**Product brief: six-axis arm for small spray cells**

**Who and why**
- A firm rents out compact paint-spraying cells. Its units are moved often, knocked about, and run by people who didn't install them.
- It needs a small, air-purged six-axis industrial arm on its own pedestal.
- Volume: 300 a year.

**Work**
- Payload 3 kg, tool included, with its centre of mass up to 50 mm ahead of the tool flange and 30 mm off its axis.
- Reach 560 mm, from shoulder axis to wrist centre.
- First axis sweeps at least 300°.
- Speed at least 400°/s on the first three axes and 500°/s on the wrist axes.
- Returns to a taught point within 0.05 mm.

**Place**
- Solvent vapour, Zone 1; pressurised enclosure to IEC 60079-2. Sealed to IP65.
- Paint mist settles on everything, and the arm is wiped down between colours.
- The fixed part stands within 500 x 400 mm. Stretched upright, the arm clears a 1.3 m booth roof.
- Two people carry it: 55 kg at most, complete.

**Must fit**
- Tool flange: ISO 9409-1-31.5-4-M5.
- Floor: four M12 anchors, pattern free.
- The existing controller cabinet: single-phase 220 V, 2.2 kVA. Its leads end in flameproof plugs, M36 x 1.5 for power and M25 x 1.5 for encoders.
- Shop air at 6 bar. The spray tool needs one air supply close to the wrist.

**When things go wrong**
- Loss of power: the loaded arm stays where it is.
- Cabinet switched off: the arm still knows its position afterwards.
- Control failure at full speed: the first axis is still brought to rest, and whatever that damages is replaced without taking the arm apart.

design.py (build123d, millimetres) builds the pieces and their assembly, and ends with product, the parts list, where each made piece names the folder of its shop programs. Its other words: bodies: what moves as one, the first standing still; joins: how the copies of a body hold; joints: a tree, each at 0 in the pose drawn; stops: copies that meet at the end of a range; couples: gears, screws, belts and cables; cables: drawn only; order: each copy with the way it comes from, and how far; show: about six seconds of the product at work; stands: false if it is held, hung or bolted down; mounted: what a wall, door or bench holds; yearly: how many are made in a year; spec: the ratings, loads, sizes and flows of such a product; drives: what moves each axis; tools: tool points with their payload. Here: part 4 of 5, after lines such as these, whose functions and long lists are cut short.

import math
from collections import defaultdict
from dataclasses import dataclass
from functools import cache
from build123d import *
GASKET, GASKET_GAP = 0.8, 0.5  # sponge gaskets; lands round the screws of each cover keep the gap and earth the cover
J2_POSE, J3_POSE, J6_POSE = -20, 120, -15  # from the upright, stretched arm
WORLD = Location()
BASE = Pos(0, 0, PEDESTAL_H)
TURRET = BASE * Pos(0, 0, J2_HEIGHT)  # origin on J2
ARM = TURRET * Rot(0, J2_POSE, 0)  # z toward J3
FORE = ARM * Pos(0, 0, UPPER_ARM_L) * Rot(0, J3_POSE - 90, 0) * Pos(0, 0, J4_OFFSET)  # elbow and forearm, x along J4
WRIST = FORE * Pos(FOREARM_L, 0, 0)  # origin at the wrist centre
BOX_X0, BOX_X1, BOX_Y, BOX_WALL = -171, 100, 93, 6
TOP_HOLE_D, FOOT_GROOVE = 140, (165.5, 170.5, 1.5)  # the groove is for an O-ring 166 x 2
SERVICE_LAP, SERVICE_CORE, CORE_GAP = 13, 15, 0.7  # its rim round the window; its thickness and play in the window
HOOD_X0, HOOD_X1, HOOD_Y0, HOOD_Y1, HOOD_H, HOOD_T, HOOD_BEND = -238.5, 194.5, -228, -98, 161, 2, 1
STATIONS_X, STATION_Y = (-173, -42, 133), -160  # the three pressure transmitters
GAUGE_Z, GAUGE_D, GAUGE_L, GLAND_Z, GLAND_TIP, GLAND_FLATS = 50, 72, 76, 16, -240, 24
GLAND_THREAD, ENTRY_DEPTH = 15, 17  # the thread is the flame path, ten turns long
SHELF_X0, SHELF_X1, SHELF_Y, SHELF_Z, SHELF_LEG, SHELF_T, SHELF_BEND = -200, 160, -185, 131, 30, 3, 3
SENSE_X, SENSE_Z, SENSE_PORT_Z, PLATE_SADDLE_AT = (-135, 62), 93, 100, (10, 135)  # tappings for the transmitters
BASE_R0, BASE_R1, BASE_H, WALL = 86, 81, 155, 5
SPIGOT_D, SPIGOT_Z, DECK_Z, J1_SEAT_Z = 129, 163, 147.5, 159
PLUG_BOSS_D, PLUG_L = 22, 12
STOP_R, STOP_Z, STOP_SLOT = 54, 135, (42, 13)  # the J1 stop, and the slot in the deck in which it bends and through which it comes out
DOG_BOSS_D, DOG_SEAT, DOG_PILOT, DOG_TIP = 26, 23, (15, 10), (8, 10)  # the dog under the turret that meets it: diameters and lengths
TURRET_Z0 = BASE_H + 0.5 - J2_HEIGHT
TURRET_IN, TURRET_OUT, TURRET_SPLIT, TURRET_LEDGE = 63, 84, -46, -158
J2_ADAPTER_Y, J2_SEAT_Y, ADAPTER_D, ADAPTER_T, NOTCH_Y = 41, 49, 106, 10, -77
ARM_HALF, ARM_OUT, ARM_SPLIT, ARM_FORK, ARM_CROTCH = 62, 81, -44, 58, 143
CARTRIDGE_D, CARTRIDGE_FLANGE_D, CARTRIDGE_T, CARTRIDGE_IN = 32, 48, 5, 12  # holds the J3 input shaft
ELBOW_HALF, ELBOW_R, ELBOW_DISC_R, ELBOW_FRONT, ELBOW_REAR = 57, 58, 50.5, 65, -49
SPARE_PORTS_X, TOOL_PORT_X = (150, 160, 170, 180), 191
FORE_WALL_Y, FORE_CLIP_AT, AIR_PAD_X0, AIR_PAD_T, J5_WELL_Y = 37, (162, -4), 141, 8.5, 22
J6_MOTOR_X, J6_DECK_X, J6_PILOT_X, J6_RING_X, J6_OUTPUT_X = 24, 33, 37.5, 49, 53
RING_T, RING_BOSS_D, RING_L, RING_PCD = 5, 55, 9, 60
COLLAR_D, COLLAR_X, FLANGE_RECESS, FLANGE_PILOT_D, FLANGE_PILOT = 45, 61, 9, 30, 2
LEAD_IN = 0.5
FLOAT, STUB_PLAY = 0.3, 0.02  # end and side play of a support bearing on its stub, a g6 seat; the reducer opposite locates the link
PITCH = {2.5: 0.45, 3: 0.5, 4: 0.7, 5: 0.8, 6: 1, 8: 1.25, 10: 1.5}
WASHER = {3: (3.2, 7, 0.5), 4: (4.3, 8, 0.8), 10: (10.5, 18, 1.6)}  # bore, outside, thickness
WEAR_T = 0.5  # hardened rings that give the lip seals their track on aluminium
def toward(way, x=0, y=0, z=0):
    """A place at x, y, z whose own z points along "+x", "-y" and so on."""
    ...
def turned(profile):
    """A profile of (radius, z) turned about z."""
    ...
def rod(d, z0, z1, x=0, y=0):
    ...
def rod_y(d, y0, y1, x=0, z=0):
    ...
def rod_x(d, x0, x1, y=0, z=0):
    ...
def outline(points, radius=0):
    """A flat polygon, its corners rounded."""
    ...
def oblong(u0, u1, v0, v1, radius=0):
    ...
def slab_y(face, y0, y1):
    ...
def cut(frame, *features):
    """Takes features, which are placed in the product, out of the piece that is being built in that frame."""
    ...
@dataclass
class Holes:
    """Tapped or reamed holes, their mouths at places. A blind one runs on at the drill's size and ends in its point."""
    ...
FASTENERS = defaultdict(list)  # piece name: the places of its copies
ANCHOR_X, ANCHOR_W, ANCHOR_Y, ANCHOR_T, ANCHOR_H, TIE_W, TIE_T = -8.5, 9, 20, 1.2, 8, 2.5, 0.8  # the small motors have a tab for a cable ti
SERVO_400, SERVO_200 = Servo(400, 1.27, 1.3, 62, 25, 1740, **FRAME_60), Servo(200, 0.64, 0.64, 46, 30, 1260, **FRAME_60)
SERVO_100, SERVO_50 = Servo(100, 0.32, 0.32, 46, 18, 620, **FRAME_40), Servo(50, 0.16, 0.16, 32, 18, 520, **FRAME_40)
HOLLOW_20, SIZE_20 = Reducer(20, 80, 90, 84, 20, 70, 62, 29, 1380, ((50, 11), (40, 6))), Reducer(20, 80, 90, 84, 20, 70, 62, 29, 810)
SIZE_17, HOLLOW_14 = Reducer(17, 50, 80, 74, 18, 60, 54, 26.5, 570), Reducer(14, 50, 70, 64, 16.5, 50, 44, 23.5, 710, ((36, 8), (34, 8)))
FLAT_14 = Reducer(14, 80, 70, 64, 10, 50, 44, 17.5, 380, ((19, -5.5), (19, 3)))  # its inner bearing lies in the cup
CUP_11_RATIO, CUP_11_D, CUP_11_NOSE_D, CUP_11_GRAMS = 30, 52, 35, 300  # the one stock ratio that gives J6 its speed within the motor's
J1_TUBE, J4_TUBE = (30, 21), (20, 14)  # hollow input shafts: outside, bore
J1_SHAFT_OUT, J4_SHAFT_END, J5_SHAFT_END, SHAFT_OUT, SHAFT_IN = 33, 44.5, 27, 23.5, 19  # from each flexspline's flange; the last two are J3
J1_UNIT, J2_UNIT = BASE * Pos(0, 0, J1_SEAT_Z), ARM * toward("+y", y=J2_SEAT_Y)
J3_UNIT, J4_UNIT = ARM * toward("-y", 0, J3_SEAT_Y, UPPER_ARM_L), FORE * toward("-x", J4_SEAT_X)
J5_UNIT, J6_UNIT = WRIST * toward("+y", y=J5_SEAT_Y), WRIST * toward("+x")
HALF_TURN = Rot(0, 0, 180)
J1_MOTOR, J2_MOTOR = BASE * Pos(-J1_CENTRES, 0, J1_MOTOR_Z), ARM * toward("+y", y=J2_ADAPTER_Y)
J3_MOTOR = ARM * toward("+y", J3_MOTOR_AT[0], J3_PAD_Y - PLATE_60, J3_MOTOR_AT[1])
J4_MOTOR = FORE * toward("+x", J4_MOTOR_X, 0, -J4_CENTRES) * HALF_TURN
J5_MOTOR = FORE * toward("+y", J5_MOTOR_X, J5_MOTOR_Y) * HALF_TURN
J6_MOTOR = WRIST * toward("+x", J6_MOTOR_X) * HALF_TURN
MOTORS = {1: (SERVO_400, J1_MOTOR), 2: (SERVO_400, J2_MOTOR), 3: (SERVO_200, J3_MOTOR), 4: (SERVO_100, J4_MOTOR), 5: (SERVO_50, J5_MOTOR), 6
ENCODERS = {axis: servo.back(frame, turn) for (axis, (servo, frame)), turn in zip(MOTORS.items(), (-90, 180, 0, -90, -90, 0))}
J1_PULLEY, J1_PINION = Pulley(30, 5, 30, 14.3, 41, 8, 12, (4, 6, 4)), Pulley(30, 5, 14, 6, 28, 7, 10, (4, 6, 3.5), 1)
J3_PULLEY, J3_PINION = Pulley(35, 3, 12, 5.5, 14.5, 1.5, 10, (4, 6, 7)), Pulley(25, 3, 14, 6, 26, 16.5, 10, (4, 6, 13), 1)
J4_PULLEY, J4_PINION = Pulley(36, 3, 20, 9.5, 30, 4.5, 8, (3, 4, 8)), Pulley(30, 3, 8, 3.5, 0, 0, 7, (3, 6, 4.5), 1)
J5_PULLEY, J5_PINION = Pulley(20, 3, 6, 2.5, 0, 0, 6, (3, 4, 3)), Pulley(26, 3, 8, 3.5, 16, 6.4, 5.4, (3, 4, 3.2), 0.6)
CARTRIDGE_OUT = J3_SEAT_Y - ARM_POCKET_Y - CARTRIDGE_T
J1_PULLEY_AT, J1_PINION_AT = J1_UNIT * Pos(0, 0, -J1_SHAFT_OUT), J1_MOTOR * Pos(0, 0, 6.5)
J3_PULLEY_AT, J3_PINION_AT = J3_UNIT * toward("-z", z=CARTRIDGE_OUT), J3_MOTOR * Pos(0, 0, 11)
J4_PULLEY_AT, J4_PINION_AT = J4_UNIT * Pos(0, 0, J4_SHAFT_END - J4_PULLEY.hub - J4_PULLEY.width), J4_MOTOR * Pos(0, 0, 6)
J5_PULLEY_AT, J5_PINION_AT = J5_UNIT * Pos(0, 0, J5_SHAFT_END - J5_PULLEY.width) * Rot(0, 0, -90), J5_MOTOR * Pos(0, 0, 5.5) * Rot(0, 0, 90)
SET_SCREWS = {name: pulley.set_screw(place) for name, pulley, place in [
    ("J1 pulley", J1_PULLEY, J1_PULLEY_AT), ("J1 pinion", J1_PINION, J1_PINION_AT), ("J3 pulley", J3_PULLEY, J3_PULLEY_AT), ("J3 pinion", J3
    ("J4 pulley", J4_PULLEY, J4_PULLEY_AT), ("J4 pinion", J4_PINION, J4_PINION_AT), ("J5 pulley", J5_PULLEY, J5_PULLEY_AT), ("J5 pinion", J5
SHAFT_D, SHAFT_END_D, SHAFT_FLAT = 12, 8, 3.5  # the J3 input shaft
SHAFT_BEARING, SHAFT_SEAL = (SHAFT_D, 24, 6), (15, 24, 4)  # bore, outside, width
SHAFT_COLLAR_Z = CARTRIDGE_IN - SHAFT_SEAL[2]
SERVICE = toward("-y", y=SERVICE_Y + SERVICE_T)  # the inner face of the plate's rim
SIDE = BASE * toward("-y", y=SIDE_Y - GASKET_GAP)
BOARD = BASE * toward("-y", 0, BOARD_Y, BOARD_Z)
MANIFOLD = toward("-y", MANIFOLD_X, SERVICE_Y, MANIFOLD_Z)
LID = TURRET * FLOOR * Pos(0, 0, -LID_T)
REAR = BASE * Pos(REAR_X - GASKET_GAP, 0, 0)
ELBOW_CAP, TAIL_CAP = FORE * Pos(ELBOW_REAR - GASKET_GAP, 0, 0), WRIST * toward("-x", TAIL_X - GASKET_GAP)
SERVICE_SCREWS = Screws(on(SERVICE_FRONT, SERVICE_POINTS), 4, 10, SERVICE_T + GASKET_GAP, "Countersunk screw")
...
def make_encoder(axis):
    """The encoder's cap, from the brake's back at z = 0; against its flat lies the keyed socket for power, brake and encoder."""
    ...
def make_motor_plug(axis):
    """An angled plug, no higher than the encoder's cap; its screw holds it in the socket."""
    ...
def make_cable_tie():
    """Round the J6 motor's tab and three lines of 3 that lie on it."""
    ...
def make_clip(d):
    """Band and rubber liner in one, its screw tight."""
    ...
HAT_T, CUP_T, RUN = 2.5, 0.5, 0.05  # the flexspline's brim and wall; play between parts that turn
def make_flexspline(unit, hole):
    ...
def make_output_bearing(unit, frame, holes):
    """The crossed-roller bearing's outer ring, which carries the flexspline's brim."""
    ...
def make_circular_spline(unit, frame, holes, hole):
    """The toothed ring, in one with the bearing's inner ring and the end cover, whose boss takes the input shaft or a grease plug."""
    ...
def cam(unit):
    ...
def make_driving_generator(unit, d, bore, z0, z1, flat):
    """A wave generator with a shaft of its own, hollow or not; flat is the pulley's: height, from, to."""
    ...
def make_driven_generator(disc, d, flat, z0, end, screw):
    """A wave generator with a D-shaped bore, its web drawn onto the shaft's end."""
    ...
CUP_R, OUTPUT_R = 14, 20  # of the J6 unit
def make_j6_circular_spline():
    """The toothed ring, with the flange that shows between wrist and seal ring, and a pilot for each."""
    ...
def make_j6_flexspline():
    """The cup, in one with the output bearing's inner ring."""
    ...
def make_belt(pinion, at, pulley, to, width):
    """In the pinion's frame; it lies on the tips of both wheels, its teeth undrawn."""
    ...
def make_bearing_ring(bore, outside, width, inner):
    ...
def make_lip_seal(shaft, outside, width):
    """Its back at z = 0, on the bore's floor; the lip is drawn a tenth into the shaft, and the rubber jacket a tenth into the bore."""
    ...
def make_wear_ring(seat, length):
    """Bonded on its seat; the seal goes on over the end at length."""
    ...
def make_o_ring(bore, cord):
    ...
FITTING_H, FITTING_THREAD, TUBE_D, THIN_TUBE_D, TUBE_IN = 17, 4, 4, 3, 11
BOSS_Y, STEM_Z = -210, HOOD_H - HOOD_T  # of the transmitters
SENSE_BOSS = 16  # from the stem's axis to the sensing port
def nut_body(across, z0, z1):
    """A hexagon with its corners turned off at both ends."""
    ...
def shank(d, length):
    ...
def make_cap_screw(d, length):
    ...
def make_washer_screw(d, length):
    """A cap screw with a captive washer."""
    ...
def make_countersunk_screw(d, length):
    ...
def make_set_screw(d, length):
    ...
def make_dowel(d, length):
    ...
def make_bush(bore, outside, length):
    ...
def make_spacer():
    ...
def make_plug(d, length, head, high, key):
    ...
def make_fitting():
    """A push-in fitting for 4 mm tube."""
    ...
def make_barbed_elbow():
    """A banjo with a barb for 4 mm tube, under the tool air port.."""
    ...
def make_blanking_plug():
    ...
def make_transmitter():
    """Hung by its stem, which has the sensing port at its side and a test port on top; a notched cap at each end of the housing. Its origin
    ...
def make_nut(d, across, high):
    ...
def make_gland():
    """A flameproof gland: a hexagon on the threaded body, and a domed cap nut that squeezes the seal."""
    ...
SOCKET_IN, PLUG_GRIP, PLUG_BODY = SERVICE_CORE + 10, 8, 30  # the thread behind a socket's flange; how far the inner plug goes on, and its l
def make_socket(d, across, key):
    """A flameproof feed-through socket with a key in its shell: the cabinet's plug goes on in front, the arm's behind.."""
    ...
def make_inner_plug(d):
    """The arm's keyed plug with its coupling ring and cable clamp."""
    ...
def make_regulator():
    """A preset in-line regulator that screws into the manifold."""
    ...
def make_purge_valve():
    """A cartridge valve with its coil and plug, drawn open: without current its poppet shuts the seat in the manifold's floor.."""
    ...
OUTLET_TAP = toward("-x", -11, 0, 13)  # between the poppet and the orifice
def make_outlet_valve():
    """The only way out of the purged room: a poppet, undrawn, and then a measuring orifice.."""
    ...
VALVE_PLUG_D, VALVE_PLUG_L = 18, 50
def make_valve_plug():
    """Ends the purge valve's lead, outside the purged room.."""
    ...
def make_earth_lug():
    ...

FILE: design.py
def make_arm_socket():
    """Parts the leads of J4 to J6 from the rest. Its earth contact is one with its metal shell, which bonds the upper arm.."""
    half = CONNECTOR_W / 2
    with BuildPart() as p:
        add(slab_y(oblong(-half, half, 0, CONNECTOR_H), 0, CONNECTOR_SPLIT))
        extrude(oblong(-half - 9.5, 0, 0, CONNECTOR_SPLIT), CONNECTOR_EAR)
        add(connector_nose(FLOAT), mode=Mode.SUBTRACT)
        cut(CONNECTOR, CONNECTOR_SCREWS.clear)
    return p.part


def connector_nose(play=0):
    """One corner is cut off as a key."""
    x, low, high = CONNECTOR_W / 2 - 1.5 + play, 1.5 - play, CONNECTOR_H - 1.5 + play
    return slab_y(outline([(-x, low), (x, low), (x, high - 3), (x - 3, high), (-x, high)]), CONNECTOR_SPLIT - 7 - play, CONNECTOR_SPLIT)


def make_arm_plug():
    with BuildPart() as p:
        add([slab_y(oblong(-CONNECTOR_W / 2, CONNECTOR_W / 2, 0.5, CONNECTOR_H, 2), CONNECTOR_SPLIT, CONNECTOR_L), connector_nose()])
    return p.part


def make_branch():
    """A push-in Y that sends a share of the purge air into the room of the J3 belt.."""
    half = [(10, 0), (10, 13), (4.5, 20), (4.5, BRANCH_L)]
    with BuildPart() as p:
        extrude(outline(half + [(-x, y) for x, y in half[::-1]], 1), BRANCH_T)
        add([rod_y(TUBE_D, 0, TUBE_IN, s * BRANCH_PORT, BRANCH_T / 2) for s in (-1, 1)] + [rod_y(THIN_TUBE_D, BRANCH_L - TUBE_IN, BRANCH_L, 0, BRANCH_T / 2)], mode=Mode.SUBTRACT)
        add([rod_x(2.5, -BRANCH_PORT, BRANCH_PORT, TUBE_IN, BRANCH_T / 2), rod_y(2.4, TUBE_IN, BRANCH_L, 0, BRANCH_T / 2)], mode=Mode.SUBTRACT)
        cut(BRANCH, BRANCH_SCREW.clear)
    return p.part


UNION_IN = 20


def make_union():
    with BuildPart() as p:
        add([turned([(0, 14), (5.5, 14), (5.5, 0), (6, 0), *shank(12, UNION_IN)]), nut_body(14, 0, 6)])
        add(rod(TUBE_D, -UNION_IN, 14), mode=Mode.SUBTRACT)
    return p.part


# ---------------------------------------------------------------- places of the bought parts
QUARTER = Rot(0, 0, 90)
STUBS = {2: J2_STUB, 3: J3_STUB, 5: J5_STUB}
BEARING_AT = {axis: stub.foot * Pos(0, 0, stub.shoulder) for axis, stub in STUBS.items()}
TRACKS = {1: (SPIGOT_D, SPIGOT_Z - BASE_H), **{axis: stub.track for axis, stub in STUBS.items()}}
SHAFT_BEARINGS_AT = [J3_UNIT * Pos(0, 0, z) for z in (SHAFT_SEATS[0], CARTRIDGE_OUT)]
SEALS = {"J1": ((SPIGOT_D + 1, 145, 7), UNDER_TURRET(TURRET_Z0 + 8.5)), "J2": ((90, 100, 5), TURRET * toward("-y", y=TURRET_IN + 5.5)), "J3": ((80, 90, 5), AT_J3("+y", ELBOW_HALF - 5)),
         "J4": ((70, 80, 5), FORE * toward("+x", ELBOW_FRONT - 5)),
         "J5": ((FLAT_14.inner_d, FLAT_14.outer_d, 3), J5_UNIT * Pos(0, 0, FLAT_14.ring)), "J6": ((COLLAR_D, 52, 4), SEAL_RING * toward("-z", z=RING_L - 1)),
         "J3 input": (SHAFT_SEAL, J3_UNIT * Pos(0, 0, SHAFT_COLLAR_Z)), **{f"J{axis} stub": (stub.seal, BEARING_AT[axis] * toward("-z")) for axis, stub in STUBS.items()}}
STATIONS = [Pos(x, STATION_Y, 0) for x in STATIONS_X]
TEST_PORTS, SENSE_PORTS = ([station * port for station in STATIONS] for port in (Pos(0, 0, HOOD_H), toward("-x", -SENSE_BOSS, 0, SENSE_PORT_Z)))
TOOL_PORT, PURGE_OUTLET = AIR_PORTS.places[-1], AIR_HOLES.places[0] * toward("-z", z=-SERVICE_CORE)
TAPPINGS = [AIR_HOLES.places[1], OUTLET_HOLE.places[0] * OUTLET_TAP, AIR_HOLES.places[2]]  # pressure, flow, pressure
POWER_PLUG, ENCODER_PLUG = (hole.places[0] * toward("-z", z=-SOCKET_IN) for hole in (POWER_HOLE, ENCODER_HOLE))
VALVE_PLUG = toward("-y", 83, -150, VALVE_PLUG_D / 2)
FITTINGS = [*TEST_PORTS, *SENSE_PORTS, *TAPPINGS, PURGE_OUTLET, TOOL_PORT]
TOOL_ELBOW = TOOL_PORT * toward("-z", z=-AIR_PAD_T) * HALF_TURN
EARTH_LUGS = [toward("-x", BOX_X1 - BOX_WALL, *EARTH_AT) * Rot(0, 0, -90), toward("+x", BOX_X0 + BOX_WALL, *EARTH_AT) * HALF_TURN,
              TURRET_LUG, ELBOW_LUG, FORE_LUG, PLATE_LUG]

if __name__ == "__main__":
    assembly = Compound(children=[
        FOOT * make_pedestal_foot(),  # Pedestal foot-1
        SIDE_WALLS[0] * make_window_wall(),  # Window wall-1
        SIDE_WALLS[1] * make_blind_wall(),  # Blind wall-1
        *[place * make_end_wall() for place in END_WALLS],  # End wall
        TOP * make_pedestal_top(),  # Pedestal top-1
        SERVICE * Pos(0, 0, -GASKET_GAP / 2) * make_service_gasket(),  # Service gasket-1
        SERVICE * make_service_plate(),  # Service plate-1
        POWER_HOLE.places[0] * Rot(0, 0, 30) * make_socket(POWER_HOLE.d, 41, 60),  # Power socket-1
        ENCODER_HOLE.places[0] * make_socket(ENCODER_HOLE.d, 30, 180),  # Encoder socket-1
        POWER_PLUG * make_inner_plug(POWER_HOLE.d),  # Power plug-1
        ENCODER_PLUG * make_inner_plug(ENCODER_HOLE.d),  # Encoder plug-1
        OUTLET_HOLE.places[0] * make_outlet_valve(),  # Outlet valve-1
        UNION_HOLE.places[0] * make_union(),  # Tool air union-1
        VALVE_PLUG * make_valve_plug(),  # Valve plug-1
        *[place * make_earth_lug() for place in EARTH_LUGS],  # Earth lug
        *[place * Pos(0, 0, LUG_T) * make_nut(5, 8, 4.7) for place in EARTH_LUGS[:2]],  # Earth nut
        *[place * make_bush(*BONDED_SEAL) for place in EARTH_SCREWS.places],  # Bonded seal M5
        *[place * make_bush(*WASHER[10]) for place in FOOT_BOLTS.places],  # Foot washer
        MANIFOLD * make_manifold(),  # Manifold-1
        MANIFOLD_SEAL.place * Pos(0, 0, -MANIFOLD_SEAL.depth / 2) * make_o_ring(8, 1.5),  # Manifold O-ring-1
        PORTS.places[0] * make_regulator(),  # Regulator-1
        PORTS.places[1] * make_purge_valve(),  # Purge valve-1
        WORLD * make_shelf(),  # Shelf-1
        *[place * make_transmitter() for place in STATIONS],  # Pressure transmitter
        *[place * Pos(0, 0, SHELF_Z) * make_nut(20, 30, 10) for place in STATIONS],  # Transmitter nut
        *[toward("-y", x, BOSS_Y, GLAND_Z) * make_gland() for x in STATIONS_X],  # Gland
        SPACER * make_spacer(),  # Hood spacer-1
        WORLD * make_hood(),  # Hood-1
        *[place * make_fitting() for place in FITTINGS],  # Push-in fitting
        *[place * Pos(0, 0, FITTING_H - TUBE_IN) * make_blanking_plug() for place in TEST_PORTS],  # Blanking plug

        BASE * Pos(0, 0, -FOOT_GROOVE[2] / 2) * make_o_ring(166, 2),  # Foot O-ring-1
        BASE * make_base(),  # Base-1
        BASE * Pos(0, 0, BASE_H) * make_wear_ring(*TRACKS[1]),  # J1 wear ring-1
        REAR * toward("-x") * BEHIND * make_rear_gasket(),  # Rear gasket-1

        REAR * make_rear_housing(),  # Rear housing-1
        SIDE * BEHIND * make_side_gasket(),  # Side gasket-1
        SIDE * make_side_plate(),  # Side plate-1
        PLUG_HOLE.places[0] * make_plug(16, PLUG_L, 26, 5, 8),  # Test plug-1
        BOARD * make_battery_board(),  # Battery board-1
        STOP * make_stop_holder(),  # Stop holder-1
        STOP * make_j1_stop(),  # J1 stop-1
        STOP * Pos(0, 0, STOP_TIP_Z) * make_bush(*STOP_TUBE, STOP_TIP_L - LEAD_IN),  # Stop buffer-1
        J1_MOTOR * make_j1_motor_plate(),  # J1 motor plate-1
        *[place * make_stator(SERVO_400) for place in (J1_MOTOR, J2_MOTOR)],  # Stator 400 W
        *[place * make_rotor(SERVO_400) for place in (J1_MOTOR, J2_MOTOR)],  # Rotor 400 W
        *[place * make_brake(SERVO_400) for place in (J1_MOTOR, J2_MOTOR)],  # Brake 400 W
        *[ENCODERS[axis] * make_encoder(1) for axis in (1, 2)],  # Encoder 400 W
        *[ENCODERS[axis] * make_motor_plug(1) for axis in (1, 2, 3)],  # Large motor plug
        J1_PINION_AT * make_pulley(J1_PINION),  # J1 motor pulley-1
        J1_PINION_AT * make_belt(J1_PINION, J1_PINION_AT, J1_PULLEY, J1_PULLEY_AT, 9),  # J1 belt-1
        J1_PULLEY_AT * make_j1_pulley(),  # J1 pulley-1
        J1_UNIT * make_driving_generator(HOLLOW_20, *J1_TUBE, -J1_SHAFT_OUT, HOLLOW_20.high + 5.5, (J1_PULLEY.flat, -J1_SHAFT_OUT, -20)),  # J1 wave generator-1
        J1_UNIT * make_flexspline(HOLLOW_20, J1_TUBE[0] + 2 * RUN),  # J1 flexspline-1
        J1_UNIT * make_output_bearing(HOLLOW_20, J1_UNIT, J1_RING.clear),  # J1 output bearing-1
        J1_UNIT * make_circular_spline(HOLLOW_20, J1_UNIT, J1_OUT.tapped, J1_TUBE[0] + 2 * RUN),  # J1 circular spline-1

        TURRET * make_turret(),  # Turret-1
        SEALS["J1"][1] * make_lip_seal(*SEALS["J1"][0]),  # J1 seal-1
        DOG * make_stop_dog(),  # Stop dog-1
        J1_SLEEVE * make_j1_sleeve(),  # J1 cable sleeve-1
        J1_SLEEVE * Pos(0, 0, SLEEVE_L) * make_j1_mouth(),  # J1 sleeve mouth-1
        LID * BEHIND * make_lid_gasket(),  # Lid gasket-1
        LID * make_turret_lid(),  # Turret lid-1
        TURRET * make_turret_cheek(),  # Turret cheek-1
        *[TURRET * turn * TURRET_SEAT * BEHIND * make_turret_gasket() for turn in (WORLD, HALF_TURN)],  # Turret gasket
        *[TURRET * turn * make_turret_cover() for turn in (WORLD, HALF_TURN)],  # Turret cover
        *[place * make_saddle() for place in SADDLES],  # Cable saddle
        SEALS["J2"][1] * make_lip_seal(*SEALS["J2"][0]),  # J2 seal-1
        BEARING_AT[2] * make_bearing_ring(*LARGE_BEARING, False),  # J2 bearing outer ring-1
        BEARING_AT[2] * make_bearing_ring(*LARGE_BEARING, True),  # J2 bearing inner ring-1
        SEALS["J2 stub"][1] * make_lip_seal(*SEALS["J2 stub"][0]),  # J2 stub seal-1
        J2_STUB.foot * make_wear_ring(*TRACKS[2]),  # J2 wear ring-1
        J2_UNIT * make_driven_generator(cam(SIZE_20), SERVO_400.shaft, SERVO_400.flat, 5, SERVO_400.shaft_l + J2_ADAPTER_Y - J2_SEAT_Y, 4),  # J2 wave generator-1
        J2_UNIT * make_flexspline(SIZE_20, 24),  # J2 flexspline-1
        J2_UNIT * make_output_bearing(SIZE_20, J2_UNIT, J2_RING.clear),  # J2 output bearing-1
        J2_UNIT * make_circular_spline(SIZE_20, J2_UNIT, J2_OUT.tapped, J2_PORT.d),  # J2 circular spline-1
        *[port.places[0] * make_plug(port.d, GREASE_PLUG_L, 16, 3, 6) for port in (J2_PORT, J3_PORT)],  # Grease plug
        J2_UNIT * Pos(0, 0, -ADAPTER_GROOVE[2] / 2) * make_o_ring(ADAPTER_GROOVE[0], 1.5),  # Adapter O-ring-1
        J2_MOTOR * make_j2_adapter(),  # J2 adapter-1

        ARM * make_upper_arm(),  # Upper arm-1
        ARM * make_arm_cheek(),  # Arm cheek-1
        *[ARM * Pos(0, y, 0) * LONG_SEAT * BEHIND * make_long_gasket() for y in (0, -2 * ARM_OUT - GASKET_GAP)],  # Long gasket
        ARM * make_far_long_cover(),  # Far long cover-1
        ARM * make_near_long_cover(),  # Near long cover-1
        J3_MOTOR * make_j3_motor_plate(),  # J3 motor plate-1
        J3_MOTOR * make_stator(SERVO_200),  # Stator 200 W-1
        J3_MOTOR * make_rotor(SERVO_200),  # Rotor 200 W-1
        J3_MOTOR * make_brake(SERVO_200),  # Brake 200 W-1
        ENCODERS[3] * make_encoder(3),  # Encoder 200 W-1
        J3_PINION_AT * make_pulley(J3_PINION),  # J3 motor pulley-1
        J3_PINION_AT * make_belt(J3_PINION, J3_PINION_AT, J3_PULLEY, J3_PULLEY_AT, 9),  # J3 belt-1
        J3_PULLEY_AT * make_j3_pulley(),  # J3 pulley-1
        J3_UNIT * make_j3_shaft(),  # J3 input shaft-1
        J3_UNIT * make_j3_cartridge(),  # J3 cartridge-1
        SEALS["J3 input"][1] * make_lip_seal(*SEALS["J3 input"][0]),  # J3 input seal-1
        *[place * make_bearing_ring(*SHAFT_BEARING, False) for place in SHAFT_BEARINGS_AT],  # Shaft bearing outer ring
        *[place * make_bearing_ring(*SHAFT_BEARING, True) for place in SHAFT_BEARINGS_AT],  # Shaft bearing inner ring
        J3_UNIT * make_driven_generator(cam(SIZE_17), SHAFT_END_D, SHAFT_FLAT, COLLAR_END + 0.5, SHAFT_IN, 3),  # J3 wave generator-1
        J3_UNIT * make_flexspline(SIZE_17, CARTRIDGE_D + 1),  # J3 flexspline-1
        J3_UNIT * make_output_bearing(SIZE_17, J3_UNIT, J3_RING.tapped),  # J3 output bearing-1
        J3_UNIT * make_circular_spline(SIZE_17, J3_UNIT, J3_OUT.tapped, J3_PORT.d),  # J3 circular spline-1
        SEALS["J3"][1] * make_lip_seal(*SEALS["J3"][0]),  # J3 seal-1
        BEARING_AT[3] * make_bearing_ring(*LARGE_BEARING, False),  # J3 bearing outer ring-1
        BEARING_AT[3] * make_bearing_ring(*LARGE_BEARING, True),  # J3 bearing inner ring-1
        SEALS["J3 stub"][1] * make_lip_seal(*SEALS["J3 stub"][0]),  # J3 stub seal-1
        J3_STUB.foot * make_wear_ring(*TRACKS[3]),  # J3 wear ring-1
        CONNECTOR * make_arm_socket(),  # Arm socket-1
        CONNECTOR * make_arm_plug(),  # Arm plug-1
        BRANCH * make_branch(),  # Purge branch-1
        *[stub.end * make_stub_liner() for stub in (J2_STUB, J3_STUB)],  # Stub liner
        *[place * make_clip(LARGE_CLIP) for place in (ARM_CLIP, ELBOW_CLIP)],  # Large cable clip

        FORE * make_elbow_housing(),  # Elbow housing-1
        ELBOW_CAP * toward("-x") * BEHIND * make_elbow_gasket(),  # Elbow gasket-1
        ELBOW_CAP * make_elbow_cover(),  # Elbow cover-1
        J4_MOTOR * make_j4_motor_bracket(),  # J4 motor bracket-1
        J4_MOTOR * make_stator(SERVO_100),  # Stator 100 W-1
        J4_MOTOR * make_rotor(SERVO_100),  # Rotor 100 W-1
        J4_MOTOR * make_brake(SERVO_100),  # Brake 100 W-1
        ENCODERS[4] * make_encoder(4),  # Encoder 100 W-1
        *[ENCODERS[axis] * make_motor_plug(4) for axis in (4, 5, 6)],  # Small motor plug
        J4_PINION_AT * make_pulley(J4_PINION),  # J4 motor pulley-1
        J4_PINION_AT * make_belt(J4_PINION, J4_PINION_AT, J4_PULLEY, J4_PULLEY_AT, 6),  # J4 belt-1
        J4_PULLEY_AT * make_j4_pulley(),  # J4 pulley-1
        J4_UNIT * make_driving_generator(HOLLOW_14, *J4_TUBE, -7.5, J4_SHAFT_END, (J4_PULLEY.flat, 36, J4_SHAFT_END)),  # J4 wave generator-1
        J4_UNIT * make_flexspline(HOLLOW_14, J4_TUBE[0] + 2 * RUN),  # J4 flexspline-1
        J4_UNIT * make_output_bearing(HOLLOW_14, J4_UNIT, J4_RING.clear),  # J4 output bearing-1
        J4_UNIT * make_circular_spline(HOLLOW_14, J4_UNIT, J4_OUT.tapped, J4_TUBE[0] + 2 * RUN),  # J4 circular spline-1
        J4_SLEEVE * make_j4_sleeve(),  # J4 cable sleeve-1
        J4_SLEEVE * Pos(0, 0, J4_SLEEVE_L) * make_j4_mouth(),  # J4 sleeve mouth-1
        SEALS["J4"][1] * make_lip_seal(*SEALS["J4"][0]),  # J4 seal-1

        FORE * make_forearm(),  # Forearm-1
        FORE * make_forearm_cheek(),  # Forearm cheek-1
        *[FORE * Rot(a, 0, 0) * FORE_SEAT * BEHIND * make_forearm_gasket() for a in (0, 180)],  # Forearm gasket
        *[FORE * Rot(a, 0, 0) * make_forearm_cover() for a in (0, 180)],  # Forearm cover
        *[place * make_plug(5, 5, 8, 4, 3) for place in AIR_PORTS.places[:-1]],  # Port plug
        TOOL_ELBOW * make_barbed_elbow(),  # Barbed elbow-1
        J5_MOTOR * make_j5_motor_plate(),  # J5 motor plate-1
        *[place * make_stator(SERVO_50) for place in (J5_MOTOR, J6_MOTOR)],  # Stator 50 W
        *[place * make_rotor(SERVO_50) for place in (J5_MOTOR * QUARTER, J6_MOTOR)],  # Rotor 50 W
        *[place * make_brake(SERVO_50) for place in (J5_MOTOR, J6_MOTOR)],  # Brake 50 W
        *[ENCODERS[axis] * make_encoder(5) for axis in (5, 6)],  # Encoder 50 W
        J5_PINION_AT * make_pulley(J5_PINION),  # J5 motor pulley-1
        J5_PINION_AT * make_belt(J5_PINION, J5_PINION_AT, J5_PULLEY, J5_PULLEY_AT, 5),  # J5 belt-1
        J5_PULLEY_AT * make_j5_pulley(),  # J5 pulley-1
        J5_UNIT * QUARTER.inverse() * make_driving_generator(FLAT_14, J5_PULLEY.bore, 0, 0.5, J5_SHAFT_END, (J5_PULLEY.flat, J5_SHAFT_END - J5_PULLEY.width, J5_SHAFT_END)),  # J5 wave generator-1
        J5_UNIT * make_flexspline(FLAT_14, J5_PULLEY.bore + 2 * RUN),  # J5 flexspline-1
        J5_UNIT * make_output_bearing(FLAT_14, J5_UNIT, J5_RING.clear),  # J5 output bearing-1
        J5_UNIT * make_circular_spline(FLAT_14, J5_UNIT, J5_OUT.tapped, J5_PULLEY.bore + 2 * RUN),  # J5 circular spline-1
        BEARING_AT[5] * make_bearing_ring(*J5_BEARING, False),  # J5 bearing outer ring-1
        BEARING_AT[5] * make_bearing_ring(*J5_BEARING, True),  # J5 bearing inner ring-1
        SEALS["J5 stub"][1] * make_lip_seal(*SEALS["J5 stub"][0]),  # J5 stub seal-1
        J5_STUB.foot * make_wear_ring(*TRACKS[5]),  # J5 wear ring-1
        J5_STUB.end * make_j5_liner(),  # J5 stub liner-1
        FORE_CLIP * make_clip(SMALL_CLIP),  # Small cable clip-1

        WRIST * make_wrist_body(),  # Wrist body-1
        SEALS["J5"][1] * make_lip_seal(*SEALS["J5"][0]),  # J5 seal-1
        ENCODERS[6] * Pos(0, 0, -ANCHOR_H / 2) * make_cable_tie(),  # Cable tie-1
        TAIL_CAP * BEHIND * make_tail_gasket(),  # Tail gasket-1
        TAIL_CAP * make_tail_cap(),  # Tail cap-1
        J6_UNIT * HALF_TURN * make_driven_generator(rod(2 * (CUP_R - CUP_T - RUN), 34, 39), SERVO_50.shaft, SERVO_50.flat, 32, J6_MOTOR_X + SERVO_50.shaft_l, 3),  # J6 wave generator-1
        J6_UNIT * make_j6_circular_spline(),  # J6 circular spline-1
        J6_UNIT * make_j6_flexspline(),  # J6 flexspline-1
        SEAL_RING * make_seal_ring(),  # Seal ring-1
        SEALS["J6"][1] * make_lip_seal(*SEALS["J6"][0]),  # J6 seal-1
        TOOL_FLANGE * make_tool_flange(),  # Tool flange-1

        *[place * make_cap_screw(2.5, 8) for place in FASTENERS["Cap screw M2.5x8"]],  # Cap screw M2.5x8
        *[place * make_cap_screw(3, 6) for place in FASTENERS["Cap screw M3x6"]],  # Cap screw M3x6
        *[place * make_cap_screw(3, 10) for place in FASTENERS["Cap screw M3x10"]],  # Cap screw M3x10
        *[place * make_cap_screw(3, 12) for place in FASTENERS["Cap screw M3x12"]],  # Cap screw M3x12
        *[place * make_cap_screw(3, 16) for place in FASTENERS["Cap screw M3x16"]],  # Cap screw M3x16
        *[place * make_cap_screw(3, 25) for place in FASTENERS["Cap screw M3x25"]],  # Cap screw M3x25
        *[place * make_cap_screw(3, 30) for place in FASTENERS["Cap screw M3x30"]],  # Cap screw M3x30
        *[place * make_cap_screw(4, 8) for place in FASTENERS["Cap screw M4x8"]],  # Cap screw M4x8
        *[place * make_cap_screw(4, 12) for place in FASTENERS["Cap screw M4x12"]],  # Cap screw M4x12
        *[place * make_cap_screw(4, 16) for place in FASTENERS["Cap screw M4x16"]],  # Cap screw M4x16
        *[place * make_cap_screw(4, 20) for place in FASTENERS["Cap screw M4x20"]],  # Cap screw M4x20
        *[place * make_cap_screw(4, 30) for place in FASTENERS["Cap screw M4x30"]],  # Cap screw M4x30
        *[place * make_cap_screw(5, 12) for place in FASTENERS["Cap screw M5x12"]],  # Cap screw M5x12
        *[place * make_cap_screw(5, 16) for place in FASTENERS["Cap screw M5x16"]],  # Cap screw M5x16
        *[place * make_cap_screw(5, 30) for place in FASTENERS["Cap screw M5x30"]],  # Cap screw M5x30
        *[place * make_cap_screw(6, 40) for place in FASTENERS["Cap screw M6x40"]],  # Cap screw M6x40
        *[place * make_countersunk_screw(3, 10) for place in FASTENERS["Countersunk screw M3x10"]],  # Countersunk screw M3x10
        *[place * make_countersunk_screw(4, 10) for place in FASTENERS["Countersunk screw M4x10"]],  # Countersunk screw M4x10
        *[place * make_cap_screw(2.5, 8) for place in FASTENERS["Cover screw M2.5x8"]],  # Cover screw M2.5x8
        *[place * make_cap_screw(2.5, 16) for place in FASTENERS["Cover screw M2.5x16"]],  # Cover screw M2.5x16
        *[place * make_cap_screw(3, 10) for place in FASTENERS["Cover screw M3x10"]],  # Cover screw M3x10
        *[place * make_cap_screw(3, 12) for place in FASTENERS["Cover screw M3x12"]],  # Cover screw M3x12
        *[place * make_cap_screw(3, 16) for place in FASTENERS["Cover screw M3x16"]],  # Cover screw M3x16
        *[place * make_cap_screw(5, 12) for place in FASTENERS["Cover screw M5x12"]],  # Cover screw M5x12
        *[place * make_cap_screw(5, 16) for place in FASTENERS["Cover screw M5x16"]],  # Cover screw M5x16
        *[place * make_dowel(3, 6) for place in FASTENERS["Dowel 3x6"]],  # Dowel 3x6
        *[place * make_dowel(4, 12) for place in FASTENERS["Dowel 4x12"]],  # Dowel 4x12
        *[place * make_dowel(6, 12) for place in FASTENERS["Dowel 6x12"]],  # Dowel 6x12
        *[place * make_cap_screw(5, 8) for place in FASTENERS["Earth screw M5x8"]],  # Earth screw M5x8
        *[place * make_cap_screw(5, 10) for place in FASTENERS["Earth screw M5x10"]],  # Earth screw M5x10
        *[place * make_cap_screw(5, 16) for place in FASTENERS["Earth screw M5x16"]],  # Earth screw M5x16
        *[place * make_cap_screw(10, 25) for place in FASTENERS["Foot bolt M10x25"]],  # Foot bolt M10x25
        *[place * make_cap_screw(3, 10) for place in FASTENERS["Thread lock screw M3x10"]],  # Thread lock screw M3x10
        *[place * make_cap_screw(4, 12) for place in FASTENERS["Thread lock screw M4x12"]],  # Thread lock screw M4x12
        *[place * make_set_screw(3, 4) for place in FASTENERS["Thread lock set screw M3x4"]],  # Thread lock set screw M3x4
        *[place * make_set_screw(3, 6) for place in FASTENERS["Thread lock set screw M3x6"]],  # Thread lock set screw M3x6
        *[place * make_set_screw(4, 6) for place in FASTENERS["Thread lock set screw M4x6"]],  # Thread lock set screw M4x6
        *[place * make_set_screw(8, 8) for place in FASTENERS["Thread seal set screw M8x8"]],  # Thread seal set screw M8x8
        *[place * make_washer_screw(3, 12) for place in FASTENERS["Washer screw M3x12"]],  # Washer screw M3x12
        *[place * make_washer_screw(4, 16) for place in FASTENERS["Washer screw M4x16"]],  # Washer screw M4x16
        *[place * make_washer_screw(4, 22) for place in FASTENERS["Washer screw M4x22"]],  # Washer screw M4x22
        *[place * make_washer_screw(4, 30) for place in FASTENERS["Washer screw M4x30"]],  # Washer screw M4x30
    ])


# ---------------------------------------------------------------- pieces
YELLOW, BLACK = "#fcb014 paint", "#2c2c2e paint"

STEEL, SHEET, BAR = "mild steel S235", "steel DC01", "aluminium 6061-T6"
CAST = "aluminium A356"


def made(material, finish, names):
    return {name: {"folder": name.lower().replace(" ", "_"), "material": material, "finish": finish} for name in names}


def bought(what, grams, material="steel C45", finish="steel", threads=()):
    return {"bought": what, "grams": round(grams, 1), "material": material, "finish": finish, **({"threads": list(threads)} if threads else {})}


def thread(d, pitch, start, end, male=True):
    return {"male": male, "d": d, "pitch": pitch, "from": list(start), "to": list(end)}


def stud(d, pitch, length):
    return [thread(d, pitch, (0, 0, 0), (0, 0, -length))]


def servo_parts(servo):
    what = f"AC servo motor 220 V {servo.watts} W, {servo.torque} N m, 6500 rpm at most, with shaft seal, thermal protector, 24 V brake {servo.holds} N m and 20-bit absolute encoder"
    screw, frame = SHAFT_ENDS.get(servo, (None, None))
    axis = next(axis for axis in MOTORS if MOTORS[axis][0] is servo)
    return {f"Stator {servo.watts} W": bought(what, 0.54 * servo.grams, finish="black paint"),
            f"Rotor {servo.watts} W": bought(what, 0.18 * servo.grams, threads=screw.tapped.threads(frame) if screw else ()),
            f"Brake {servo.watts} W": bought(what, 0.23 * servo.grams, finish="dark grey paint"),
            f"Encoder {servo.watts} W": bought(what, 0.05 * servo.grams, "PBT-GF30", "black plastic", PLUG_SCREWS[axis].tapped.threads(ENCODERS[axis]))}


def reducer_parts(axis, unit, kind, frame, output, ring_holes=None, port=None):
    what = f"strain wave reducer size {unit.size}, ratio {unit.ratio}, {kind}, with sealed crossed-roller output bearing"
    generator, flexspline, bearing, spline = (share * unit.grams for share in ((0.21, 0.15, 0.29, 0.35) if unit is HOLLOW_20 else (0.13, 0.11, 0.38, 0.38)))
    return {f"J{axis} wave generator": bought(what, generator), f"J{axis} flexspline": bought(what, flexspline),
            f"J{axis} output bearing": bought(what, bearing, threads=ring_holes.threads(frame) if ring_holes else ()),
            f"J{axis} circular spline": bought(what, spline, threads=output.tapped.threads(frame) + (port.threads(frame) if port else []))}


def belt_parts(axis, pinion, length, width, grams):
    return {f"J{axis} belt": bought(f"toothed belt HTD {length}-{pinion.pitch}M-{width}, {pinion.pitch} mm pitch", length * width * pinion.pitch / 1200, "rubber CR", "black rubber"),
            f"J{axis} motor pulley": bought(f"flanged toothed pulley HTD {pinion.pitch}M, {pinion.teeth} teeth, bore {pinion.bore}", grams, BAR, "aluminium", pinion.tapped.threads(WORLD))}


def bearing_parts(axis, number, sizes, grams):
    what = f"deep groove ball bearing {number}-2RS C3, {sizes[0]} x {sizes[1]} x {sizes[2]}"
    return {f"J{axis} bearing {side} ring": bought(what, share * grams, "bearing steel 100Cr6") for side, share in (("outer", 0.65), ("inner", 0.35))}


def fastener(name):
    kind, size = name.rsplit(" ", 1)
    if kind == "Washer screw":
        d, length = map(int, size[1:].split("x"))
        return bought(f"socket head screw {size} with captive hardened washer", d * d * (length + 3 * d) / 200, finish="blackened steel", threads=stud(d, PITCH[d], length))
    standard = "ISO4026" if "set screw" in kind else {"Countersunk screw": "ISO10642", "Dowel": "ISO2338"}.get(kind, "ISO4762")
    return {"bought": f"{standard} {size}", "finish": {"Cover screw": YELLOW, "Earth screw": "zinc steel", "Dowel": "steel"}.get(kind, "blackened steel")}


J6_REDUCER = f"strain wave reducer size 11, ratio {CUP_11_RATIO}, cup type, with crossed-roller output bearing"
OWN_SHAFT = "input shaft in two ball bearings and seals of its own"
PIECES = {
    **made(STEEL, BLACK, ["Pedestal foot", "Window wall", "Blind wall", "End wall", "Pedestal top"]),
    **made(SHEET, BLACK, ["Hood", "Shelf"]),
    **made(SHEET, "zinc steel", ["Cable saddle"]),
    **made(CAST, BLACK, ["Base", "Rear housing"]),
    **made(CAST, YELLOW, ["Turret", "Turret cheek", "Turret cover", "Upper arm", "Arm cheek", "Far long cover", "Near long cover",
                          "Elbow housing", "Elbow cover", "Forearm", "Forearm cheek", "Forearm cover", "Wrist body"]),
    **made(BAR, BLACK, ["Service plate", "Side plate"]),
    **made(BAR, YELLOW, ["Turret lid", "Tail cap", "Seal ring"]),
    **made(BAR, "aluminium", ["Manifold", "J1 motor plate", "J2 adapter", "J3 motor plate", "J3 cartridge", "J4 motor bracket", "J5 motor plate",
                              "J1 pulley", "J3 pulley", "J4 pulley", "J5 pulley"]),
    **made("acetal (POM)", "white plastic", ["J1 sleeve mouth", "J4 sleeve mouth", "Stub liner", "J5 stub liner"]),
    **made("steel C45", "dark grey paint", ["J1 cable sleeve", "J4 cable sleeve"]),
    **made("steel C45", "blackened steel", ["Stop holder", "Tool flange"]),
    **made("alloy steel 42CrMo4", "blackened steel", ["J1 stop", "Stop dog", "J3 input shaft"]),  # from quenched and tempered bar
    **made("foam", "black rubber", ["Service gasket", "Rear gasket", "Side gasket"]),
    **made("foam", "#c98a10 rubber", ["Lid gasket", "Turret gasket", "Long gasket", "Elbow gasket", "Forearm gasket", "Tail gasket"]),
    **made("FR4", "green", ["Battery board"]),
    **servo_parts(SERVO_400), **servo_parts(SERVO_200), **servo_parts(SERVO_100), **servo_parts(SERVO_50),
    **reducer_parts(1, HOLLOW_20, f"hollow {OWN_SHAFT}", J1_UNIT, J1_OUT), **reducer_parts(2, SIZE_20, "hat type", J2_UNIT, J2_OUT, port=J2_PORT),
    **reducer_parts(3, SIZE_17, "hat type", J3_UNIT, J3_OUT, J3_RING.tapped, J3_PORT), **reducer_parts(4, HOLLOW_14, f"hollow {OWN_SHAFT}", J4_UNIT, J4_OUT),
    **reducer_parts(5, FLAT_14, f"flat, {OWN_SHAFT}", J5_UNIT, J5_OUT),
    "J6 wave generator": bought(J6_REDUCER, 0.1 * CUP_11_GRAMS),
    "J6 circular spline": bought(J6_REDUCER, 0.6 * CUP_11_GRAMS, finish=YELLOW, threads=RING_SCREWS.tapped.threads(J6_UNIT)),
    "J6 flexspline": bought(J6_REDUCER, 0.3 * CUP_11_GRAMS, threads=J6_OUT.tapped.threads(J6_UNIT)),
    **belt_parts(1, J1_PINION, 325, 9, 55), **belt_parts(3, J3_PINION, 402, 9, 28), **belt_parts(4, J4_PINION, 183, 6, 13), **belt_parts(5, J5_PINION, 276, 5, 9),
    **bearing_parts(2, 6715, LARGE_BEARING, 75), **bearing_parts(3, 6715, LARGE_BEARING, 75), **bearing_parts(5, 6707, J5_BEARING, 15),
    "Shaft bearing outer ring": {"bought": "BEARING 6901"}, "Shaft bearing inner ring": {"bought": "BEARING 6901"},
    **{f"{name} seal": bought("radial lip seal {} x {} x {}, FKM".format(*sizes), sizes[1] * sizes[2] / 35, "rubber FKM", "black rubber") for name, (sizes, _) in SEALS.items()},
    **{f"J{axis} wear ring": bought(f"shaft wear sleeve {d + 2 * WEAR_T:g} x {d:g} x {length:g}, hardened and plunge ground", d * length / 80, "stainless steel 420")
       for axis, (d, length) in TRACKS.items()},
    "Grease plug": bought("screw plug M12 x 1 with bonded seal", 8, finish="zinc steel", threads=stud(12, 1, GREASE_PLUG_L)),
    **{f"Arm {half}": bought("keyed and latched connector pair with metal shell, 18 power contacts 500 V 3 A, 18 signal contacts and earth", 12, "aluminium A380", "aluminium")
       for half in ("socket", "plug")},
    **{f"{name} motor plug": bought(f"keyed angled plug with strain relief for the motor's socket, 6 power contacts 500 V {amps} A and 6 signal contacts", grams, "PBT-GF30", "grey plastic")
       for name, amps, grams in (("Large", 10, 4), ("Small", 4, 3))},
    **{f"{name} cable clip": bought(f"rubber-lined P-clip DIN 3016, {d} x {CLIP_W}, for M4", d / 3, "stainless steel 304", "black rubber") for name, d in (("Large", LARGE_CLIP), ("Small", SMALL_CLIP))},
    "Cable tie": bought(f"cable tie {TIE_W} x 100, cut short", 0.1, "PA6", "white plastic") | {"flexible": True},
    "Purge branch": bought("push-in Y for 4 mm tube, with a 1 mm orifice in one leg and its stem for 3 mm tube", 5, "PBT-GF30", "grey plastic"),
    "Adapter O-ring": {"bought": "ORING 58x1.5", "material": "rubber FKM"}, "Manifold O-ring": {"bought": "ORING 8x1.5", "material": "rubber FKM"},
    "Foot O-ring": {"bought": "ORING 166x2", "material": "rubber FKM"},
    "Stop buffer": bought("polyurethane tube 9 x 6.7, 95 Shore A, cut to length", 0.4, "TPU", "#d9641e plastic"),
    "Bonded seal M5": bought("bonded seal {} x {} x {}, steel and FKM".format(*BONDED_SEAL), 0.3, finish="blackened steel"),
    "Foot washer": bought("hardened washer ISO 7092 M10, {} x {} x {}".format(*WASHER[10]), 2, finish="blackened steel"),
    "Hood spacer": bought(f"hexagon spacer M3 x {SPACER_L}, tapped at both ends", 8, finish="zinc steel", threads=SPACER_SCREW.tapped.threads(SPACER) + HOOD_SCREW.tapped.threads(SPACER)),
    "Test plug": bought("screw plug M16 x 1.5 with bonded seal", 30, "stainless steel 304", "chrome", stud(16, 1.5, PLUG_L)),
    "Port plug": bought("screw plug M5 with bonded seal", 1.5, "brass C360", "chrome", stud(5, 0.8, 5)),
    "Push-in fitting": bought("push-in fitting M5 for 4 mm tube, with sealing ring", 7, "brass C360", "chrome", stud(5, 0.8, FITTING_THREAD)),
    "Barbed elbow": bought("barbed banjo elbow M5 for 4 mm tube, with sealing ring", 4, "brass C360", "chrome", stud(5, 0.8, FITTING_THREAD)),
    "Blanking plug": bought("blanking plug for 4 mm push-in fittings", 0.4, "acetal (POM)", "black plastic"),
    "Tool air union": bought("bulkhead push-in union M12 x 1 for 4 mm tube", 18, "brass C360", "chrome", stud(12, 1, UNION_IN)),
    "Power socket": bought("flameproof feed-through socket M36 x 1.5, keyed, 31 pins and earth, 500 V 13 A", 230, "brass C360", "blackened steel", stud(36, 1.5, SOCKET_IN)),
    "Encoder socket": bought("flameproof feed-through socket M25 x 1.5, keyed, 26 female contacts, 50 V 2 A", 110, "brass C360", "blackened steel", stud(25, 1.5, SOCKET_IN)),
    **{f"{name} plug": bought(f"keyed round plug with coupling ring M{d} x 1.5 and cable clamp", 2 * d, BAR, "aluminium", [thread(d, 1.5, (0, 0, -PLUG_GRIP), (0, 0, 0), False)])
       for name, d in (("Power", POWER_HOLE.d), ("Encoder", ENCODER_HOLE.d))},
    "Valve plug": bought("flameproof in-line plug, keyed, 2 contacts and earth, 24 V", 25, "PA6", "black plastic"),
    "Regulator": bought("in-line air pressure regulator M12 x 1, preset to 2 bar, with filter and 8 mm push-in inlet", 70, BAR, "black paint", stud(12, 1, 7)),
    "Purge valve": bought("flameproof cartridge solenoid valve M12 x 1, 24 V 3 W", 150, "brass C360", "black paint", stud(12, 1, 7)),
    "Outlet valve": bought("purge outlet relief valve M16 x 1.5, 25 mbar, with spark arrester, 7 mm measuring orifice and M5 tapping", 65, "brass C360", "blackened steel",
                           [*stud(16, 1.5, PLUG_L), *Holes([OUTLET_TAP], 5, 5).threads(WORLD)]),
    "Pressure transmitter": bought("flameproof pressure transmitter, 0 to 50 mbar, 24 V, 4 to 20 mA", 850, "aluminium A380", "black paint",
                                   [thread(20, 1.5, (0, 0, SHELF_Z - SHELF_T), (0, 0, STEM_Z)), thread(5, 0.8, (0, 0, HOOD_H), (0, 0, HOOD_H - 6), False),
                                    thread(5, 0.8, (-SENSE_BOSS, 0, SENSE_PORT_Z), (6 - SENSE_BOSS, 0, SENSE_PORT_Z), False),
                                    thread(20, 1.5, (0, BOSS_Y - STATION_Y, GLAND_Z), (0, BOSS_Y - STATION_Y + ENTRY_DEPTH, GLAND_Z), False)]),
    "Transmitter nut": {"bought": "ISO4035 M20x1.5"}, "Earth nut": {"bought": "ISO4032 M5"},
    "Earth lug": bought("earth ring lug M5 with toothed lock washer", 2, "copper", "zinc steel"),
    "Gland": bought("flameproof cable gland M20 x 1.5, certified Ex d IIC Gb, black nickel on brass, for cable of 4 to 8", 85, "brass C360", "blackened steel", stud(20, 1.5, GLAND_THREAD)),
    **{name: fastener(name) for name in FASTENERS},
}
PIECES["Service plate"]["threads"], PIECES["Turret"]["threads"] = POWER_HOLE.threads(SERVICE) + ENCODER_HOLE.threads(SERVICE), DOG_THREAD.threads(TURRET)
PIECES["Stop dog"]["threads"] = [thread(DOG_THREAD.d, DOG_THREAD.pitch, (0, 0, -DOG_PILOT[1] - DOG_RELIEF[1]), (0, 0, DOG_END))]


# ---------------------------------------------------------------- bodies and joints
def one(*names):
    return [f"{name}-1" for name in names]


def both(*names):
    return [f"{name}-{k}" for name in names for k in (1, 2)]


def copies(*sets):
    return [copy for screws in sets for copy in screws.copies]


def fittings(*places):
    return [f"Push-in fitting-{k + 1}" for k, fitting in enumerate(FITTINGS) if any(fitting is place for place in places)]


def motor(axis, *parts):
    return [f"{part} {MOTORS[axis][0].watts} W-{2 if axis in (2, 6) else 1}" for part in parts or ("Stator", "Rotor", "Brake", "Encoder")]


def motor_plug(axis):
    return f"{'Large' if axis < 4 else 'Small'} motor plug-{(axis - 1) % 3 + 1}"


def case(axis):
    return [*motor(axis, "Stator", "Brake", "Encoder"), motor_plug(axis), *PLUG_SCREWS[axis].copies]


def reducer(axis):
    return one(*(f"J{axis} {part}" for part in ("wave generator", "flexspline", "circular spline", "output bearing")))


def belted(axis):
    return {f"J{axis} rotor": [*motor(axis, "Rotor"), f"J{axis} motor pulley-1", *SET_SCREWS[f"J{axis} pinion"]],
            f"J{axis} input": [f"J{axis} wave generator-1", f"J{axis} pulley-1", *SET_SCREWS[f"J{axis} pulley"]]}


PORT_PLUGS = [f"Port plug-{k + 1}" for k in range(len(SPARE_PORTS_X))]
BODIES = {
    "base": one("Pedestal foot", "Base"),
    "turret": [*one("Turret", "Turret cheek", "Turret lid", "Lid gasket", "J1 seal", "J2 seal", "J2 stub seal", "J1 cable sleeve", "J1 circular spline", "J2 circular spline",
                    "J2 bearing outer ring", "Grease plug", "Cable saddle", "J1 sleeve mouth", "Stop dog"), *both("Turret cover", "Turret gasket"), "Earth lug-3",
               *copies(J1_OUT, J2_OUT, SLEEVE_SCREWS, TURRET_EARTH_SCREW, LID_SCREWS, TURRET_SPLIT_SCREWS, TURRET_DOWELS, TURRET_SADDLE_SCREWS, *TURRET_COVER_SCREWS.values())],
    "upper arm": [*one("Upper arm", "Arm cheek", "Far long cover", "Near long cover", "J2 adapter", "Adapter O-ring", "J2 flexspline", "J2 output bearing", "J2 bearing inner ring", "J2 wear ring",
                       "J3 motor plate", "J3 belt", "J3 cartridge", "J3 input seal", "J3 flexspline", "J3 output bearing", "J3 bearing outer ring", "J3 stub seal", "Arm socket", "Arm plug", "Purge branch"),
                  *both("Long gasket", "Shaft bearing outer ring"), "Cable saddle-2", *one("Stub liner", "Large cable clip"), *case(2), *case(3),
                  *copies(J2_RING, J2_MOTOR_SCREWS, ADAPTER_SCREWS, J3_MOTOR_SCREWS, J3_PLATE_SCREWS, J3_RING, CARTRIDGE_SCREWS, ARM_DOWELS, HUB_SADDLE_SCREWS, CONNECTOR_SCREWS, BRANCH_SCREW,
                          ARM_CLIP_SCREW, *ARM_SPLIT_SCREWS, *LONG_COVER_SCREWS.values())],
    "elbow": [*one("Elbow housing", "Elbow cover", "Elbow gasket", "J3 seal", "J4 seal", "J3 circular spline", "J4 circular spline", "J3 bearing inner ring", "J3 wear ring", "J4 motor bracket", "J4 belt"),
              "Grease plug-2", "Earth lug-4", "Stub liner-2", "Large cable clip-2", *case(4),
              *copies(J3_OUT, J4_OUT, J4_MOTOR_SCREWS, J4_BRACKET_SCREWS, ELBOW_CAP_SCREWS, ELBOW_EARTH_SCREW, ELBOW_CLIP_SCREW)],
    "forearm": [*one("Forearm", "Forearm cheek", "J4 flexspline", "J4 output bearing", "J4 cable sleeve", "J4 sleeve mouth", "J5 motor plate", "J5 belt", "J5 circular spline", "J5 bearing inner ring",
                     "J5 wear ring", "J5 stub liner", "Small cable clip", "Barbed elbow"), *both("Forearm cover", "Forearm gasket"), *fittings(TOOL_PORT), *PORT_PLUGS, "Earth lug-5", *case(5),
                *copies(J4_RING, J5_OUT, FORE_CLIP_SCREW, FORE_EARTH_SCREW, J5_MOTOR_SCREWS, J5_PLATE_SCREWS, FORE_DOWELS, *FORE_SPLIT_SCREWS, *FORE_COVER_SCREWS[1], *FORE_COVER_SCREWS[-1])],
    "wrist": [*one("Wrist body", "Tail cap", "Tail gasket", "Seal ring", "J6 seal", "J5 seal", "J5 stub seal", "J5 flexspline", "J5 output bearing", "J5 bearing outer ring", "J6 circular spline"),
              "Cable tie-1", *case(6), *copies(J5_RING, J6_RING, RING_SCREWS, J6_MOTOR_SCREWS, TAIL_SCREWS)],
    "flange": [*one("Tool flange", "J6 flexspline"), *J6_OUT.copies, *CLOCK_PIN],
    **belted(1), **belted(3), **belted(4), **belted(5),
    "J2 rotor": [*motor(2, "Rotor"), "J2 wave generator-1", *J2_END.copies],
    "J6 rotor": [*motor(6, "Rotor"), "J6 wave generator-1", *J6_END.copies],
}
BODIES["J3 input"] += ["J3 input shaft-1", *both("Shaft bearing inner ring"), *J3_END.copies]


def along(place, x=0, y=0, z=1):
    """A direction of that place, as the product sees it."""
    return [round(v, 6) for v in (place * Pos(x, y, z)).position - place.position]


def hinge(name, on_body, moves, place, limits=None, pose=0):
    joint = {"name": name, "type": "hinge", "on": on_body, "moves": moves, "at": list(place.position), "axis": along(place)}
    return joint | ({"range": [limit - pose for limit in limits]} if limits else {})


J1_LIMIT = 170
J1_STOPS_AT = round(180 - 2 * math.degrees(math.asin((DOG_TIP[0] + STOP_TUBE[1]) / (4 * STOP_R))), 1)
# Only J1 has a hard stop; the other ranges are the controller's, which also keeps the wrist off base and hood.
JOINTS = [
    hinge("J1", "base", "turret", J1_UNIT, (-J1_LIMIT, J1_LIMIT)), hinge("J2", "turret", "upper arm", J2_UNIT, (-110, 120), J2_POSE),
    hinge("J3", "upper arm", "elbow", J3_UNIT * toward("-z"), (-108, 152), J3_POSE), hinge("J4", "elbow", "forearm", J4_UNIT * toward("-z"), (-200, 200)),
    hinge("J5", "forearm", "wrist", J5_UNIT, (-118, 118)), hinge("J6", "wrist", "flange", J6_UNIT * Pos(0, 0, J6_RING_X), (-350, 350), J6_POSE),
    *(hinge(f"J{axis} rotor", body, f"J{axis} rotor", MOTORS[axis][1]) for axis, body in enumerate(["base", "upper arm", "upper arm", "elbow", "forearm", "wrist"], 1)),
    hinge("J1 input", "base", "J1 input", J1_UNIT), hinge("J3 input", "upper arm", "J3 input", J3_UNIT * toward("-z")),
    hinge("J4 input", "elbow", "J4 input", J4_UNIT * toward("-z")), hinge("J5 input", "forearm", "J5 input", J5_UNIT)]
# with the circular spline as output a unit gives its ratio and one; with the flexspline, its ratio, reversed
GEARING = [(1, "input", HOLLOW_20.ratio + 1, "circular spline"), (2, "rotor", -SIZE_20.ratio - 1, "flexspline"), (3, "input", SIZE_17.ratio + 1, "circular spline"),
           (4, "input", -HOLLOW_14.ratio, "flexspline"), (5, "input", -FLAT_14.ratio, "flexspline"), (6, "rotor", -CUP_11_RATIO, "flexspline")]
COUPLES = [{"follows": f"J{axis} {body}", "drive": f"J{axis}", "ratio": ratio, "between": one(f"J{axis} wave generator", f"J{axis} {output}"), "unit": True} for axis, body, ratio, output in GEARING]
COUPLES += [{"follows": f"J{axis} rotor", "drive": f"J{axis} input", "between": one(f"J{axis} motor pulley", f"J{axis} pulley"), "belt": f"J{axis} belt-1"} for axis in (1, 3, 4, 5)]
# N m rated and peak, degrees a second. At 70% efficiency the motors give 72, 72, 32, 13, 6.9 and 3.4 N m for good,
# and the reducers bear a mean of 61, 61, 34, 9, 7.7 and 3.4; the peaks are the reducers' limits, which the controller keeps.
RATINGS = {1: (58, 96, 450), 2: (58, 96, 450), 3: (26, 44, 525), 4: (7, 23, 600), 5: (5, 15, 600), 6: (3, 4.5, 800)}
DRIVES = [{"joint": f"J{axis}", "by": motor(axis, "Stator", "Rotor"), "rated": rated, "peak": peak, "speed": speed, "brake": True} for axis, (rated, peak, speed) in RATINGS.items()]

WALLS = ["Window wall-1", "Blind wall-1", *both("End wall")]
JOINS = [[wall, plate, "weld"] for wall in WALLS for plate in one("Pedestal foot", "Pedestal top")] + [[side, end, "weld"] for side in WALLS[:2] for end in WALLS[2:]]
# thin bearing rings bear only a light press: they go in with retaining compound, and shoulders shut them in
JOINS += [[*one(a, b), "press"] for a, b in [
    ("J1 seal", "Turret"), ("J2 seal", "Turret"), ("J3 seal", "Elbow housing"), ("J4 seal", "Elbow housing"), ("J5 seal", "Wrist body"), ("J6 seal", "Seal ring"),
    ("J3 input seal", "J3 cartridge"), ("J2 stub seal", "Turret cheek"), ("J3 stub seal", "Arm cheek"), ("J5 stub seal", "Wrist body"),
    ("J2 bearing outer ring", "Turret cheek"), ("J3 bearing outer ring", "Arm cheek"), ("J5 bearing outer ring", "Wrist body"),
    ("Stop buffer", "J1 stop"), ("J4 cable sleeve", "Forearm")]]
JOINS += [[f"J{axis} sleeve mouth-1", f"J{axis} cable sleeve-1", "snap"] for axis in (1, 4)]
JOINS += [[liner, link, "snap"] for liner, link in zip([*both("Stub liner"), "J5 stub liner-1"], one("Arm cheek", "Elbow housing", "Forearm cheek"))]
JOINS += [["Cable tie-1", *motor(6, "Encoder"), "tie"]]
JOINS += [[ring_, "J3 cartridge-1", "press"] for ring_ in both("Shaft bearing outer ring")]
JOINS += [[pin, f"{link}-1", "press"] for pins, link in [(FOOT_DOWELS.copies, "Pedestal top"), (TURRET_DOWELS.copies, "Turret"), (ARM_DOWELS.copies, "Upper arm"),
                                                         (FORE_DOWELS.copies, "Forearm"), (CLOCK_PIN, "J6 flexspline")] for pin in pins]
JOINS += [[f"J{axis} wear ring-1", f"{link}-1", "glue"] for axis, link in zip(TRACKS, ("Base", "Arm cheek", "Elbow housing", "Forearm cheek"))]
GASKETS = {"Service plate-1": "Service gasket-1", "Rear housing-1": "Rear gasket-1", "Side plate-1": "Side gasket-1", "Turret lid-1": "Lid gasket-1",
           "Turret cover-1": "Turret gasket-1", "Turret cover-2": "Turret gasket-2", "Far long cover-1": "Long gasket-1", "Near long cover-1": "Long gasket-2",
           "Elbow cover-1": "Elbow gasket-1", "Forearm cover-1": "Forearm gasket-1", "Forearm cover-2": "Forearm gasket-2", "Tail cap-1": "Tail gasket-1"}
JOINS += [[sponge, cover, "glue"] for cover, sponge in GASKETS.items()]
JOINS += [[f"Blanking plug-{k}", fitting, "press"] for k, fitting in enumerate(fittings(*TEST_PORTS), 1)]  # gripped by the fitting's collet


# ---------------------------------------------------------------- order of assembly
def put(names, place=None, travel=30):
    """Brings copies in along the z of a place."""
    names = [names] if isinstance(names, str) else names
    return {"put": names, **({"from": along(place), "travel": travel} if place else {})}


def drive(*sets):
    return [put(s.copies, s.places[0], s.length + 2 + (s.sink[1] if s.sink else 0)) for s in sets]


def group(name, steps, place, travel):
    return [{"group": name, "steps": steps}, put(f"@{name}", place, travel)]


def back(place):
    return place * toward("-z")


def pulley_steps(name, copy, place, way, travel=30):
    return [put(copy, way, travel), put(SET_SCREWS[name], place * toward("+x"), 20)]
